**Product**
A single-use tissue processing cassette for small biopsies: a flat, perforated box with a hinged lid.

**Who needs it and why**
Histology labs lose small biopsies from coarse cassettes, or wrap them in pads. They want to load, process and embed without either. Afterwards the lid is thrown away and the base becomes the labelled back of the wax block.

**Use**
- Holds tissue up to 25 × 20 × 3 mm.
- Keeps in fragments of 0.3 mm and larger.
- At least 135 mm² of open area, top and bottom together, so that processor programs needn't be lengthened.
- Lid opens past upright and stays there unaided.
- Shuts with under 20 N and opens with 10 to 35 N, 20 times.
- Lid fits and comes off by hand, under 30 N.
- Bears a 20 N thumb press on the lid.
- Writing surface at least 25 × 6 mm, for pencil and printer.
- Wax must grip the base firmly.

**Environment**
- Formalin, water, ethanol, xylene, paraffin wax; -20 to 65 °C.
- Stays shut for 24 hours at 65 °C.

**Must fit (trade sizes)**
- Microtome clamp: base 39.8 to 40.9 mm long, 28 to 28.8 mm wide. Between the lugs, nothing may stand out from the rear wall.
- Embedding mould: 28.5 × 40 mm base.
- Processor basket: slots 29 × 7.5 mm.
- Cassette printer: writing surface at 45°, a small lug at each upper rear corner.

**Business**
- 5 million a year.
- Cheap, thrown away after one use; at most 4.2 g.

# The design

**What the neighbours leave me**

The clamp, mould, basket and printer settle most of the outside. I make the base 28.5 × 40.0 mm. The basket slot is 7.5 mm high, so a 6.0 mm base under a 0.8 mm lid plate gives 6.8 mm shut and slides in freely. The printer's lugs add 0.7 mm at the upper rear corners, which makes 40.7 mm over the lugs; at 0.9 mm they would sit right on the clamp's upper limit of 40.9 mm, and scatter would take them over. Their undersides are 4.5 mm above the bottom, well away from the part that sits in the embedding mould.

The largest sample is 25 × 20 mm, so I use one chamber and no wells. With 1.2 mm side walls it is 26.1 mm wide at the top, 31.5 mm long and 5.0 mm deep.

The writing face rises at 45° from a 1 mm land at the front and ends in a short deck. Left solid, this wedge would hold about 17.4 mm² × 26.1 mm of extra plastic, or 0.64 g, and take the cassette from 3.7 to 4.3 g, over the limit. So I hollow it from below to a 1.0 mm skin, which also keeps the walls even for moulding. Four vents in the deck let air out of the hollow as wax rises.

**Material and process**

Xylene rules out polystyrene, which dissolves, and it swells polypropylene, which is also soft at 65 °C. Acetal stands all the listed fluids and is springy enough for snaps. At 5 million a year, both pieces are injection moulded in a high-flow copolymer grade. I want two pieces and nothing else: no pin, spring, glue or bought part.

**Holes that hold back 0.3 mm**

I choose square holes of 0.28 mm. An even grid at 0.62 mm pitch would give about 2,330 of them, or 183 mm². But it leaves strands only 0.34 mm wide across whole fields, and our moulding shop doesn't fill those. So in one direction every second strand becomes a stout one that feeds its neighbours. That costs holes: 1,064 in the floor and 676 in the lid are left. At 0.26 mm, which we can mould, they would open only 118 mm² and fall short of the brief. At 0.28 mm they open 1,740 × 0.28² = 136 mm², with strands 0.02 mm thinner.

The floor is 1.0 mm thick. Square pins through it would be about 3.6 times as tall as they are wide, so I build the floor in two layers instead. Crosswise strands 0.25 mm high lie on lengthwise ones 0.75 mm high. Each half of the mould carries ground ridges, and the holes appear where the ridges cross and touch. The grooves widen away from that crossing in both directions, so wax that sets through them is keyed at its narrowest point. One long rib and three cross ribs stiffen the floor and lead melt to the mesh. Round pads at their crossings and ends take the ejectors.

The lid's mesh is only 0.4 mm thick, so short tapered pins will do. Ribs 0.5 mm deep feed its stout strands from below.

**A hinge that comes apart**

A lid moulded on by a thin strip would have to be torn off, and a stub on the rear wall would stand where the clamp allows nothing. A loose pin is a third part to fit. I choose two domed studs on the lid that snap into dimples in the side walls.

The hinge goes at the front. At the rear, it would put the lift tab at the front, where the deck is only 2.3 mm long; a 3.5 mm tab would hang over the label.

The pivot sits 2.7 mm behind the chamber's front wall. A square-ended lid would sweep a corner of about 3.5 mm radius into that wall. I curve the nose at R2.5 about the pivot, so the gap stays near 0.2 mm, finer than the mesh, while the lid turns. At 96° the tongue meets the deck's edge. The lid's weight is then in front of the pivot and keeps it open.

The studs stand on wings that a slot parts from the nose. The dimples are 0.25 mm deep, shallow enough to strip off the mould core, and scoops above them lead the studs down. Each stud must pass the wall with about 0.36 mm of interference. A wing 1.7 mm long and 0.78 mm thick at its root, bending alone, would see 1.5 × 0.78 × 0.36 / 1.7² = 15% strain. The wing therefore relies on the 0.8 mm tongue above it and the side wall giving too. I estimate about 3% in all, still to be tested.

**A latch that doesn't open the chamber**

A ledge on the outside of the rear wall would be simple, but the clamp needs that wall clear. So the hook's barb reaches into a window under a bar in the wall. That window is over 3.5 mm wide, and biopsies would leave by it. I wall it off with a small pocket, 7 mm wide, that reaches the top of the base. The pocket also gives the upper steel room to meet the lower steel at the window, so the base needs no slide.

The barb reaches 0.5 mm under the bar. The hook is 1.3 mm thick and the barb only 2.25 mm below its root: bending alone it would strain 1.5 × 1.3 × 0.5 / 2.25² = 19%. So I treat it as a stiff lever, 3.3 mm wide with R0.5 round its root, and let the lid's plate, the tab's root and the rear wall be the spring. Because they bow, the rims that face rearward get 0.5 mm of play; elsewhere I keep 0.2 mm.

The barb's lead-in is curved, so that it shuts by pressing the tab. Its holding face slopes at 20° and overlaps the bar by 0.03 mm, which draws the plate down on the walls. Besides that, only 0.1 mm of preload on each stud strains the shut lid, so there is little to creep in hot wax.

A plate that bows would open gaps along its sides. An unbroken skirt 0.7 mm deep enters the chamber, with deeper rims round the panels, a groove for the pocket's wall and a plug for its mouth.

**Moulding the lid and putting it on**

The lid's barb faces forward, so that tool needs a side core in front of the hook. Both pieces get a matt etch that takes pencil and ink. For assembly, nest the base chamber up, lay the lid on with its tab to the rear, and press until both studs and the hook click.

**Check against the brief**

The model doesn't yet have the stronger latch that I call for below before release.

- **Sample size:** met. The 25 mm side lies lengthwise in the 27.7 mm from front wall to pocket, the 20 mm side in the 24 mm between the wings. For its 3 mm of thickness there is 3.7 mm from floor rib to lid rim, and 3.2 mm under the nose's lip.
- **Fragments of 0.3 mm:** to be tested. The holes are 0.28 mm as drawn; the open area needs that, but it leaves only 0.02 mm for scatter. The gap at the nose is 0.2 mm as drawn, but if 0.1 mm of moulding scatter all falls there, it reaches 0.3 mm. The lid's tool must then be corrected for a fuller nose.
- **Open area:** to be tested. It is 136 mm² as drawn, against 135 mm². Filling of the thinner strands must be tried, and the moulded holes measured: at 0.27 mm they give only 127 mm², a miss, and the mould's ridges and pins must be widened until the holes come out at 0.28 mm.
- **Opening past upright:** met, 96° against 90°, and the lid's own weight keeps it there.
- **Shutting force:** to be tested; I estimate 5 to 10 N.
- **Opening force:** missed, and the weak spot. I estimate 6 to 13 N, so a slippery or warm cassette may open below 10 N. Before release the latch must hold twice as hard, for 12 to 26 N; its barb has to be worked out anew, with an easier lead-in, or shutting could double too, to 20 N.
- **Fitting and removing the lid:** to be tested. I estimate up to 19 N in and 26 N out.
- **20 closings, and 24 hours at 65 °C:** to be tested. Before that, the strain in the wings and at the hook's root must be worked out with the plate and walls giving, and for the stronger latch, which may raise it.
- **Thumb press:** to be tested; I estimate 0.5 mm of sag.
- **Writing surface:** size met, over 27 × 6.8 mm at 45° against 25 × 6 mm. Pencil and ink must be tried on the etch.
- **Wax grip, chemicals and cold down to -20 °C:** to be tested on first mouldings.
- **Clamp:** to be tested. The rear wall is clear between the lugs, the width fits, and 40.7 mm over the lugs leaves 0.2 mm below the upper limit for scatter. With 2% shrinkage, the tool must be corrected after first shots.
- **Embedding mould:** to be tested. The base is drawn at exactly the trade size, so it depends on the same correction.
- **Basket:** met as drawn, with 0.5 mm to spare across the slot and 0.7 mm in height.
- **Printer:** to be tested. The writing face is at 45° and the lugs are in place, but the printer must still take them at 0.7 mm.
- **Mass:** met, 3.7 g of the 4.2 g allowed.
- **Cost:** not costed. Two pieces and no bought parts help, but tools, material and moulding time must still be priced for 5 million a year.

design.py (build123d, millimetres) builds the pieces and their assembly, and ends with product, the parts list, where each made piece names the folder of its shop programs. Its other words: bodies: what moves as one, the first standing still; joins: how the copies of a body hold; joints: a tree, each at 0 in the pose drawn; after: joints that move first; holds_by: the pair that keeps a setting, or hand, or load; flexible: thin and springy; stops: copies that meet at the end of a range; order: each copy with the way it comes from, and how far; show: about six seconds of the product at work; comes_out: pulls right out; bends: pressed aside as the other moves; yearly: how many are made in a year; spec: the ratings, loads, sizes and flows of such a product; turn: leaves its place by turning.

FILE: design.py
from math import acos, atan2, degrees, hypot, radians, tan

from build123d import *


# Base. Its outside is the trade size that embedding moulds take; with or without the lugs
# it lies within the 39.8 to 40.9 by 28 to 28.8 of a microtome's universal cassette clamp.
# x = 0 is the middle, y = 0 the front edge of the writing face.
WIDTH, LENGTH, HEIGHT = 28.5, 40.0, 6.0
WALL, THIN_WALL, INNER_WALL = 1.2, 0.8, 0.9
DECK = 1.0  # thickness of deck and writing face
CORNER_R, EDGE_R, ROOT_R = 0.7, 0.3, 0.2
DRAFT, STEEP_DRAFT = 0.5, 3
PLAY = 0.2  # between lid and base: a moulded running fit, yet finer than the mesh
SNAP_PLAY = 0.5  # at the rims that face rearward: the hook draws rear wall and pocket toward them as it snaps
SLOPE, TOE = 45, 1.0  # writing face, and the land at its foot
GRAIN = "VDI 3400 no. 30"  # etched in the tools for writing face, deck and lid; it takes pencil and ink, and is not drawn
LUG_W, LUG_L, LUG_H = 3.8, 0.7, 1.5
LUG_R, LUG_CORNER_R = 0.6, 0.5  # underneath and at the corners; both less than LUG_L, to stay clear of the rear wall
VENT_W, VENT_L, VENT_XS, VENT_Y = 1.1, 0.7, (6.5, 8.5), 5.8
RIB_W, RIB_TOP, PAD_D, END_PAD_D, END_PAD_X = 1.1, 1.4, 2.7, 2.2, 12.2
POCKET_W, POCKET_Y, POST_D, POST_IN = 7.0, 35.2, 1.3, 0.55
RELIEF_L, RELIEF_W, RELIEF_H, RELIEF_Y = 2.6, 0.7, 0.5, 16.5
SCOOP_R, SCOOP_W, SCOOP_H = 2.3, 0.3, 1.0
WINDOW_W, LEDGE_Z = 4.0, 3.9  # catch window and the underside of its bar
STUD_R, DIMPLE = 0.7, 0.25  # pivot seats, shallow enough to strip off the core

# Mesh. The moulding shop does not fill acetal across a whole field of thin strands, so every second strand is a stout one
# that feeds its neighbours. That takes room: 1,740 holes where an even grid at PITCH has 2,330
HOLE, PITCH = 0.28, 0.62
LID_PITCHES_X, LID_PITCHES_Y = (0.73, 0.73), (0.66, 0.82)
FEED_W, FEED_H = 0.95, 0.5  # ribs under the lid's stout strands
FLOOR_PITCHES_X, FLOOR_PITCHES_Y, CROSSING_Z = (0.6, 1.22), (PITCH, PITCH), 0.75  # the floor's lower strands
MESH_T, STRAND_H = 0.4, 0.25  # thickness of the lid's mesh, and of the floor's upper strands
FLOOR_COLUMNS, FLOOR_ROWS, FLOOR_X = 14, 11, 6.7

# Lid
PLATE, SHOULDER_Y = 0.8, 13.1
TAB_W, TAB_L, TAB_R = 17.6, 3.5, 3.3
PANEL_W, PANEL_L, PANEL_X, PANEL_Y = 11.4, 6.6, 6.6, 17.8
BAY = 8.6  # from panel to panel, and from rib to rib
COLUMNS, ROWS, MESH_X = 15, 9, 6.5
BLANK_COLUMNS, BLANK_ROW = 5, 3  # the rear panels are blank over the pocket
RIM_H, RIM_CUT = 0.9, 1.4
RIM_GAP, SKIRT_H, LIP_Z = 0.6, 0.7, 4.6
PIVOT_Y, PIVOT_Z = 10.0, 4.3
WING_R, WING_END = 0.8, 12.6
PRELOAD = 0.1  # the wings press each stud so far into its dimple
HOOK_W, HOOK_T, HOOK_R, BARB_W = 3.3, 1.3, 0.5, 2.6
HOOK_Z, LEAD_R = 2.6, 4
BARB, BARB_SLOPE, NIP = 0.5, 20, 0.03  # reach under the bar, holding face, and how far it draws the lid down

# Sizes that follow
TOP, NOSE_R = HEIGHT + PLATE, HEIGHT + PLATE - PIVOT_Z
INNER_X, FRONT_Y, REAR_Y = WIDTH / 2 - WALL, PIVOT_Y - NOSE_R - PLAY, LENGTH - WALL
TONGUE_X, DIMPLE_X = INNER_X - PLAY, INNER_X + DIMPLE - STUD_R
PANEL_YS = [PANEL_Y + BAY * k for k in range(3)]
RIB_YS = [y - BAY / 2 for y in PANEL_YS]
SKIRT_Y = RIB_YS[0] + RIM_GAP / 2
FLOOR_T = CROSSING_Z + STRAND_H
HOOK_Y, BARB_Y = LENGTH + PLAY, LENGTH - BARB
BARB_Z = LEDGE_Z + NIP - BARB * tan(radians(BARB_SLOPE))
SHUT_OFF_Y = REAR_Y - LEDGE_Z * tan(radians(STEEP_DRAFT + DRAFT))
SIDES = (-1, 1)
FROM_FRONT = (Align.CENTER, Align.MIN)


def drafted(faces, z, height, angle):
    """Extrudes a sketch's faces from level z; the walls lean in by the angle as they leave that level."""
    neutral = Plane((0, 0, z), z_dir=(0, 0, height))
    prisms = [Solid.extrude(Pos(Z=z) * face, (0, 0, height)) for face in faces]
    return Compound([p.draft(p.faces().filter_by(Axis.Z, reverse=True), neutral, angle) for p in prisms])


def lines(count, middle, pitches):
    """The rows or columns of one field of mesh, about its middle; the two pitches take turns."""
    places = [k // 2 * sum(pitches) + k % 2 * pitches[0] for k in range(count)]
    return [middle + place - places[-1] / 2 for place in places]


def floor_fields():
    """The holes of four fields a side between the ribs, clear of the pads, the front wall and the pocket."""
    pads = [(x, y, d / 2) for y in RIB_YS for x, d in ((0, PAD_D), (END_PAD_X, END_PAD_D))]

    def free(x, y):
        on_pad = any(hypot(x - px, y - py) < r + PITCH * 2 / 3 for px, py, r in pads)
        in_pocket = x < POCKET_W / 2 + PITCH and y > POCKET_Y - PITCH
        return FRONT_Y + PITCH < y < REAR_Y - PITCH and not on_pad and not in_pocket

    xs = lines(FLOOR_COLUMNS, FLOOR_X, FLOOR_PITCHES_X)
    return [[(side * x, y) for x in xs for y in lines(FLOOR_ROWS, middle, FLOOR_PITCHES_Y) if free(x, y)]
            for middle in [PANEL_Y - BAY, *PANEL_YS] for side in SIDES]


def grooves(crosswise, depth):
    """One layer of the floor's mesh, from where they meet: a groove along each row, or each column, of its holes."""
    outlines = []
    for field in floor_fields():
        for line in sorted({place[crosswise] for place in field}):
            first, *_, last = [Vector(place) for place in field if place[crosswise] == line]
            groove = Face.make_rect((last - first).length + PITCH, HOLE)
            outlines.append(Pos((first + last) / 2) * Rot(Z=0 if crosswise else 90) * groove)
    return drafted(outlines, CROSSING_Z, depth, -STEEP_DRAFT)


def mesh(places, z, depth):
    """Square holes at these places and their mirror images, narrowest at level z."""
    pin = drafted([Face.make_rect(HOLE, HOLE)], z, depth, -STEEP_DRAFT).solid()
    return Compound([Pos(side * x, y) * pin for x, y in places for side in SIDES])


def lid_holes():
    """Three panels a side, clear of the rims' cut corners and the pocket."""
    places = []
    for panel, middle in enumerate(PANEL_YS):
        for row, y in enumerate(lines(ROWS, middle, LID_PITCHES_Y)):
            for column, x in enumerate(lines(COLUMNS, MESH_X, LID_PITCHES_X)):
                near_corner = min(row, ROWS - 1 - row) + min(column, COLUMNS - 1 - column) < 2
                square_corner = (panel == 0 and row < ROWS / 2 and column > COLUMNS / 2) or (panel == 2 and row > ROWS / 2)
                blank = panel == 2 and (row == ROWS - 1 or (row >= BLANK_ROW and column < BLANK_COLUMNS))
                if not blank and (square_corner or not near_corner):
                    places.append((x, y))
    return places


def pocket_outline(play=0):
    """The outside of the pocket, with a post at each front corner."""
    with BuildSketch() as outline:
        with Locations((0, POCKET_Y - play)):
            Rectangle(POCKET_W + 2 * play, LENGTH - POCKET_Y, align=FROM_FRONT)
        with Locations([(side * (POCKET_W / 2 - POST_IN), POCKET_Y + POST_IN) for side in SIDES]):
            Circle(POST_D / 2 + play)
    return outline.sketch


def catch_window():
    """The recess under the catch bar; it is open below and breaks into the pocket."""
    with BuildSketch() as window:
        with Locations((0, SHUT_OFF_Y)):
            Rectangle(WINDOW_W, 2 * WALL, align=FROM_FRONT)
    return drafted(window.faces(), 0, LEDGE_Z, STEEP_DRAFT)


def make_base():
    with BuildPart() as base:
        # body, with two rear lugs that are rounded underneath
        with BuildSketch(mode=Mode.PRIVATE) as body:
            RectangleRounded(WIDTH, LENGTH, CORNER_R, align=FROM_FRONT)
        add(drafted(body.faces(), HEIGHT, -HEIGHT, DRAFT))
        with BuildSketch(mode=Mode.PRIVATE) as lugs:
            with Locations([(side * (WIDTH - LUG_W) / 2, LENGTH - LUG_L / 2) for side in SIDES]):
                RectangleRounded(LUG_W, 3 * LUG_L, LUG_CORNER_R)
        add(drafted(lugs.faces(), HEIGHT, -LUG_H, DRAFT))
        with BuildSketch(Plane.YZ):
            with Locations((LENGTH + LUG_L - LUG_R, HEIGHT - LUG_H + LUG_R)):
                Rectangle(2 * LUG_R, 2 * LUG_R, align=(Align.MIN, Align.MAX))
                Circle(LUG_R, mode=Mode.SUBTRACT)
        extrude(amount=WIDTH, both=True, mode=Mode.SUBTRACT)

        # writing face; all outer edges are rounded but its crest
        writing_face = Plane((0, 0, TOE)).rotated((SLOPE, 0, 0))
        split(bisect_by=writing_face, keep=Keep.BOTTOM)
        slope, rim = base.faces().filter_by(lambda f: f.normal_at().Z > 0.5).sort_by(Axis.Z)
        fillet(slope.edges().sort_by(Axis.Y)[:-1] + rim.edges().sort_by(Axis.Y)[1:], EDGE_R)
        fillet(base.faces().sort_by(Axis.Z)[0].edges(), EDGE_R)

        # hollow under the writing face, open below
        with BuildPart(mode=Mode.SUBTRACT):
            with BuildSketch(mode=Mode.PRIVATE) as hollow:
                RectangleRounded(2 * INNER_X, FRONT_Y - INNER_WALL, EDGE_R, align=FROM_FRONT)
            add(drafted(hollow.faces(), HEIGHT - DECK, DECK - HEIGHT, -DRAFT))
            split(bisect_by=writing_face.offset(-DECK), keep=Keep.BOTTOM)

        # four air vents in the deck
        with BuildSketch(mode=Mode.PRIVATE) as vents:
            with Locations([(side * x, VENT_Y) for x in VENT_XS for side in SIDES]):
                Rectangle(VENT_W, VENT_L)
        add(drafted(vents.faces(), HEIGHT, -DECK, STEEP_DRAFT), mode=Mode.SUBTRACT)

        # chamber, less the pocket that walls the catch off from it
        with BuildPart(mode=Mode.SUBTRACT) as room:
            with BuildSketch(mode=Mode.PRIVATE) as chamber:
                with Locations((0, FRONT_Y)):
                    Rectangle(2 * INNER_X, REAR_Y - FRONT_Y, align=FROM_FRONT)
            add(drafted(chamber.faces(), HEIGHT, FLOOR_T - HEIGHT, DRAFT))
            fillet(room.edges().filter_by_position(Axis.Z, 0, HEIGHT - DECK), ROOT_R)
            with BuildSketch(mode=Mode.PRIVATE) as pocket:
                add(pocket_outline())
                with Locations((0, POCKET_Y + INNER_WALL)):
                    RectangleRounded(POCKET_W - 2 * INNER_WALL, LENGTH - POCKET_Y, ROOT_R, align=FROM_FRONT, mode=Mode.SUBTRACT)
            add(drafted(pocket.faces(), HEIGHT, -HEIGHT, -DRAFT), mode=Mode.SUBTRACT)

        # floor ribs, ejector pads and the pocket's floor
        with BuildSketch(mode=Mode.PRIVATE) as ribs:
            with Locations((0, FRONT_Y - INNER_WALL / 2)):
                Rectangle(RIB_W, REAR_Y - FRONT_Y, align=FROM_FRONT)
            with Locations([(0, y) for y in RIB_YS]):
                Rectangle(2 * END_PAD_X, RIB_W)
                Circle(PAD_D / 2)
                with GridLocations(2 * END_PAD_X, 0, 2, 1):
                    Circle(END_PAD_D / 2)
            with Locations((0, POCKET_Y + INNER_WALL / 2)):
                Rectangle(POCKET_W - INNER_WALL, REAR_Y - POCKET_Y, align=FROM_FRONT)
        add(drafted(ribs.faces(), RIB_TOP, FLOOR_T - RIB_TOP, -STEEP_DRAFT))
        add(catch_window(), mode=Mode.SUBTRACT)

        # bevelled reliefs in the wall tops
        reliefs = [Plane((side * INNER_X, RELIEF_Y + BAY * k, HEIGHT), x_dir=(side, 0, 0), z_dir=(0, -side, 0))
                   for side in SIDES for k in range(3)]
        with BuildSketch(*reliefs, Plane.YZ.shift_origin((0, REAR_Y, HEIGHT))):
            Polygon((RELIEF_W, 0), (-RELIEF_W, 0), (-RELIEF_W, -2 * RELIEF_H), align=None)
        extrude(amount=RELIEF_L / 2, both=True, mode=Mode.SUBTRACT)

        # scoops that lead the studs down to their dimples
        with Locations([(side * (INNER_X + SCOOP_W - SCOOP_R), PIVOT_Y, HEIGHT - SCOOP_H) for side in SIDES]):
            Cone(SCOOP_R - 2 * SCOOP_W, SCOOP_R, 2 * SCOOP_H, rotation=(0, 0, 90), mode=Mode.SUBTRACT)
        with Locations([(side * DIMPLE_X, PIVOT_Y, PIVOT_Z) for side in SIDES]):
            Sphere(STUD_R, rotation=(0, 0, 90), mode=Mode.SUBTRACT)

        # mesh: crosswise strands lie on lengthwise ones and leave square holes; the wax block sets round them
        add(grooves(True, STRAND_H), mode=Mode.SUBTRACT)
        add(grooves(False, -CROSSING_Z), mode=Mode.SUBTRACT)
    return base.part


def rim_outline(panel):
    """The outside of the rim under one right-hand panel."""
    x0, x1, cut = RIM_GAP / 2, TONGUE_X, RIM_CUT
    y0, y1 = (PANEL_YS[panel] + side * (BAY - RIM_GAP) / 2 for side in SIDES)
    front = [(x0, y0 + cut), (x0 + cut, y0)] + ([(x1, y0)] if panel == 0 else [(x1 - cut, y0), (x1, y0 + cut)])
    if panel < 2:
        return front + [(x1, y1 - cut), (x1 - cut, y1), (x0 + cut, y1), (x0, y1 - cut)]
    return front + [(x1, REAR_Y - SNAP_PLAY), (x0, REAR_Y - SNAP_PLAY)]


def flank(x, z, lean):
    """A plane along the lid, through x at level z, that leans in by this angle as it rises."""
    return Plane((x, 0, z), z_dir=(1, 0, tan(radians(lean))))


def make_lid():
    with BuildPart() as lid:
        # plate and lift tab
        with BuildSketch(mode=Mode.PRIVATE) as plate:
            with Locations((0, SHOULDER_Y)):
                Rectangle(WIDTH, LENGTH - SHOULDER_Y, align=FROM_FRONT)
            fillet(plate.vertices().group_by(Axis.Y)[-1], CORNER_R)
            with Locations((0, LENGTH)):
                Rectangle(TAB_W, TAB_L, align=FROM_FRONT)
            fillet(plate.vertices().group_by(Axis.Y)[-1], TAB_R)
        add(drafted(plate.faces(), HEIGHT, PLATE, STEEP_DRAFT))
        fillet(lid.faces().sort_by(Axis.Z)[-1].edges().filter_by(lambda e: e.center().Y > PANEL_Y), ROOT_R)

        # tongue; its nose curves about the pivot, so that the gap to the front wall stays finer than the mesh
        with BuildSketch(mode=Mode.PRIVATE) as tongue:
            with Locations((PIVOT_Y, PIVOT_Z)):
                Circle(NOSE_R)
                Circle(NOSE_R - PLATE, mode=Mode.SUBTRACT)
            with Locations((PIVOT_Y, LIP_Z)):
                Rectangle(NOSE_R, NOSE_R, align=(Align.MAX, Align.MIN), mode=Mode.INTERSECT)
            with Locations((PIVOT_Y, HEIGHT)):
                Rectangle(SKIRT_Y - PIVOT_Y, PLATE, align=Align.MIN)

        with BuildPart() as half:
            # a wing a side; a slot parts it from the nose, so that it springs
            with BuildSketch(Plane.YZ) as wing:
                with BuildLine():
                    CenterArc((PIVOT_Y, PIVOT_Z), WING_R, 180, 180)
                    Polyline((PIVOT_Y - WING_R - ROOT_R / 2, HEIGHT), (SHOULDER_Y, HEIGHT), (WING_END, HEIGHT - SKIRT_H))
                make_hull()
                add(tongue.sketch)
                chamfer(wing.vertices().sort_by_distance((PIVOT_Y - WING_R, HEIGHT))[0], EDGE_R)
            extrude(amount=TONGUE_X)
            split(bisect_by=flank(TONGUE_X - THIN_WALL, HEIGHT, STEEP_DRAFT))
            extrude(Plane.YZ * tongue.sketch, TONGUE_X)
            for lean in (DRAFT, -DRAFT):
                split(bisect_by=flank(TONGUE_X, PIVOT_Z, lean), keep=Keep.BOTTOM)

            # domed pivot stud
            with BuildPart():
                with Locations((DIMPLE_X + PRELOAD, PIVOT_Y, PIVOT_Z)):
                    Sphere(STUD_R, rotation=(0, 0, 90))
                split(bisect_by=Plane.YZ.offset(DIMPLE_X + PRELOAD))
        mirror(half.part, Plane.YZ)

        # six sunken panels
        with BuildSketch(mode=Mode.PRIVATE) as panels:
            with Locations([(side * PANEL_X, y) for y in PANEL_YS for side in SIDES]):
                Rectangle(PANEL_W, PANEL_L)
        add(drafted(panels.faces(), HEIGHT + MESH_T, PLATE, -STEEP_DRAFT), mode=Mode.SUBTRACT)

        # an unbroken skirt enters the chamber, so that a lid that bows opens no gap
        with BuildSketch(mode=Mode.PRIVATE) as skirt:
            with Locations((0, SKIRT_Y)):
                Rectangle(2 * TONGUE_X, REAR_Y - SNAP_PLAY - SKIRT_Y, align=FROM_FRONT)
        add(drafted(skirt.faces(), HEIGHT, -SKIRT_H, STEEP_DRAFT))

        # a deeper rim round each panel; the rear ones join round the pocket
        with BuildSketch(mode=Mode.PRIVATE) as rims:
            for panel in range(3):
                Polygon(*rim_outline(panel), align=None)
            mirror(about=Plane.YZ)
            windows = offset(rims.faces(), -THIN_WALL, kind=Kind.INTERSECTION, mode=Mode.PRIVATE)
            with Locations((0, REAR_Y - SNAP_PLAY)):
                collar = Rectangle(POCKET_W + 2 * (PLAY + THIN_WALL), REAR_Y - POCKET_Y + THIN_WALL, align=(Align.CENTER, Align.MAX))
        add(drafted(rims.faces(), HEIGHT, -RIM_H, STEEP_DRAFT))

        # a groove takes the pocket's wall, and a plug its mouth
        with BuildSketch(mode=Mode.PRIVATE) as groove:
            outline = pocket_outline(PLAY)
            with Locations((0, 0), (0, PLAY - SNAP_PLAY)):
                add(outline)
        add(drafted(groove.faces(), HEIGHT, -RIM_H, -DRAFT), mode=Mode.SUBTRACT)
        with BuildSketch(mode=Mode.PRIVATE) as plug:
            with Locations((0, POCKET_Y + INNER_WALL + PLAY)):
                Rectangle(POCKET_W - 2 * (INNER_WALL + PLAY), REAR_Y - POCKET_Y - INNER_WALL - PLAY - SNAP_PLAY, align=FROM_FRONT)
        add(drafted(plug.faces(), HEIGHT, -FEED_H, STEEP_DRAFT))

        # the room under the mesh inside each rim, less the ribs that feed it
        with BuildPart(mode=Mode.SUBTRACT):
            add(drafted((windows - collar).faces(), HEIGHT, -RIM_H, -DRAFT))
            with BuildSketch(mode=Mode.PRIVATE) as feeders:
                rows = [y for middle in PANEL_YS for y in lines(ROWS, middle, LID_PITCHES_Y)[1::2]]
                with Locations([(0, y + LID_PITCHES_Y[1] / 2) for y in rows]):
                    Rectangle(WIDTH, FEED_W)
            add(drafted(feeders.faces(), HEIGHT, -FEED_H, DRAFT), mode=Mode.SUBTRACT)

        # hook, rounded all round its root
        with BuildSketch(mode=Mode.PRIVATE) as hook:
            with Locations((0, HOOK_Y)):
                RectangleRounded(HOOK_W, HOOK_T, EDGE_R, align=FROM_FRONT)
        add(drafted(hook.faces(), HEIGHT, HOOK_Z - HEIGHT, 2 * DRAFT))
        fillet(lid.edges(Select.LAST).filter_by_position(Axis.Z, HEIGHT - ROOT_R, TOP), HOOK_R)

        # its barb snaps under the bar in the rear wall, and raising the tab tips it free
        with BuildPart():
            with BuildSketch(Plane.YZ):
                with BuildLine():
                    heel_y = HOOK_Y + EDGE_R
                    heel_z = BARB_Z + (heel_y - BARB_Y) * tan(radians(BARB_SLOPE))
                    Polyline((LENGTH, HOOK_Z), (heel_y, HOOK_Z), (heel_y, heel_z), (BARB_Y, BARB_Z))
                    RadiusArc((BARB_Y, BARB_Z), (LENGTH, HOOK_Z), -LEAD_R)
                make_face()
            extrude(amount=BARB_W, both=True)
            split(bisect_by=flank(-BARB_W / 2, LEDGE_Z, 2 * DRAFT))
            split(bisect_by=flank(BARB_W / 2, LEDGE_Z, -2 * DRAFT), keep=Keep.BOTTOM)

        # mesh
        add(mesh(lid_holes(), HEIGHT + MESH_T, -MESH_T - FEED_H), mode=Mode.SUBTRACT)
    return lid.part


if __name__ == "__main__":
    assembly = Compound(children=[
        Location() * make_base(),  # Base-1
        Location() * make_lid(),  # Lid-1
    ])

# The open lid leans on the deck's rear edge, just past upright.
REACH, RISE = PIVOT_Y - FRONT_Y, HEIGHT - PIVOT_Z
OPEN = round(degrees(atan2(REACH, RISE) + acos(NOSE_R / hypot(REACH, RISE))), 1)
LIFT = RISE + NOSE_R  # raised so far, the open lid is out of the chamber
ACETAL = {"material": "acetal (POM)", "finish": "#fc9226 plastic"}  # a high-flow copolymer grade
HEAT = [-20, 65]  # cold plate to wax bath
SNAP = ["Lid-1", "Base-1"]
TAB = [0, LENGTH + TAB_L - 1, TOP]
SIDE = [WIDTH / 2, LENGTH / 2, HEIGHT / 2]

product = {
    "name": "Hinged-lid biopsy cassette",
    "yearly": 5000000,
    # plate, hook and wings spring by a few tenths; the lid as a whole keeps its shape
    "pieces": {"Base": {"folder": "base", **ACETAL}, "Lid": {"folder": "lid", "flexible": True, **ACETAL}},
    "bodies": {"base": ["Base-1"], "lid": ["Lid-1"]},
    # the snap is the two studs, on which the lid still turns, and the hook, which the bar bends aside
    "joins": [[*SNAP, "snap"]],
    "bends": [SNAP],
    # The hook holds it shut and its weight holds it open; between them the studs' friction does.
    # The open lid slides: its studs go down the scoops into their dimples, and come out the same way for embedding.
    "joints": [{"name": "lid", "type": "turn-slide", "on": "base", "moves": "lid", "at": [0, PIVOT_Y, PIVOT_Z],
                "axis": [0, 0, 1], "about": [1, 0, 0], "range": {"slide": [0, LIFT], "turn": [0, OPEN]},
                "after": {"lid.turn": OPEN}, "comes_out": True, "holds_by": SNAP}],
    "stops": [{"joint": joint, "at": at, "between": SNAP} for joint, at in (("lid.turn", 0), ("lid.turn", OPEN), ("lid.slide", 0))],
    # a maker may snap in the hook only and leave the studs to the user
    "order": [{"put": ["Base-1"]}, {"put": ["Lid-1"], "from": [0, 0, 1], "travel": 8}],
    "show": [{"move": {"lid.turn": 7}, "seconds": 0.6}, {"move": {"lid.turn": OPEN}, "seconds": 2.4},
             {"move": {"lid.turn": 7}, "seconds": 2.4}, {"move": {"lid.turn": 0}, "seconds": 0.6}],
    "spec": {
        "size": [WIDTH, LENGTH + TAB_L, TOP], "grams": 3.7,
        "mates": [],
        "wetted": ["Base-1", "Lid-1"], "meets": ["water", "formalin", "ethanol", "xylene", "paraffin wax"],
        "range_c": HEAT, "celsius": HEAT,
        "loads": [{"on": "Lid-1", "newtons": 20, "way": [0, 0, -1], "at": [0, PANEL_YS[1], TOP]}],  # a thumb on its middle
        "acts": [
            {"act": "press the studs home", "joint": "lid.slide", "from": LIFT, "to": 0, "grip": "Lid-1", "at": TAB, "hold": "Base-1",
             "by": [SNAP], "curve": [[LIFT, 0], [2, 0], [0.9, 16], [0.6, 7], [0.2, -5], [0, 0]], "source": "worked"},
            {"act": "snap cap close", "joint": "lid.turn", "from": OPEN, "to": 0, "grip": "Lid-1", "at": TAB, "hold": "Base-1", "by": [SNAP],
             "curve": [[OPEN, 0.02], [6.2, 0.02], [4.4, 10], [3.5, 3], [0.4, 3], [0, 0]], "source": "worked"},
            {"act": "lift into the basket", "mate": "tissue processor basket", "from": 0, "to": 30, "grip": "Base-1", "at": SIDE,
             "by": ["weight"], "curve": [[0, 0.04], [30, 0.04]], "source": "worked"},
            {"act": "snap cap open", "joint": "lid.turn", "from": 0, "to": OPEN, "grip": "Lid-1", "at": TAB, "hold": "Base-1", "by": [SNAP],
             "curve": [[0, 0], [0.8, 12], [1.3, 2], [3.7, 2], [6.2, 0.03], [OPEN, 0.02]], "source": "worked"},
            {"act": "pull the open lid off its studs", "joint": "lid.slide", "from": 0, "to": LIFT, "grip": "Lid-1", "at": TAB, "hold": "Base-1",
             "by": [SNAP], "curve": [[0, 0], [0.1, 21], [0.6, 7], [0.9, -1], [2, 0], [LIFT, 0]], "source": "worked"},
            {"act": "seat the base on the mould", "mate": "steel embedding mould", "from": 0, "to": 2, "grip": "Base-1", "at": SIDE,
             "by": ["soft wax"], "curve": [[0, 0], [1.8, 1], [2, 3]], "source": "guessed"},
            {"act": "set the block in the microtome", "mate": "microtome cassette clamp", "from": 0, "to": 5, "grip": "Base-1", "at": SIDE,
             "by": ["rubbing on the opened jaws"], "curve": [[0, 0], [4.5, 1], [5, 5]], "source": "guessed"},
        ],
    },
}
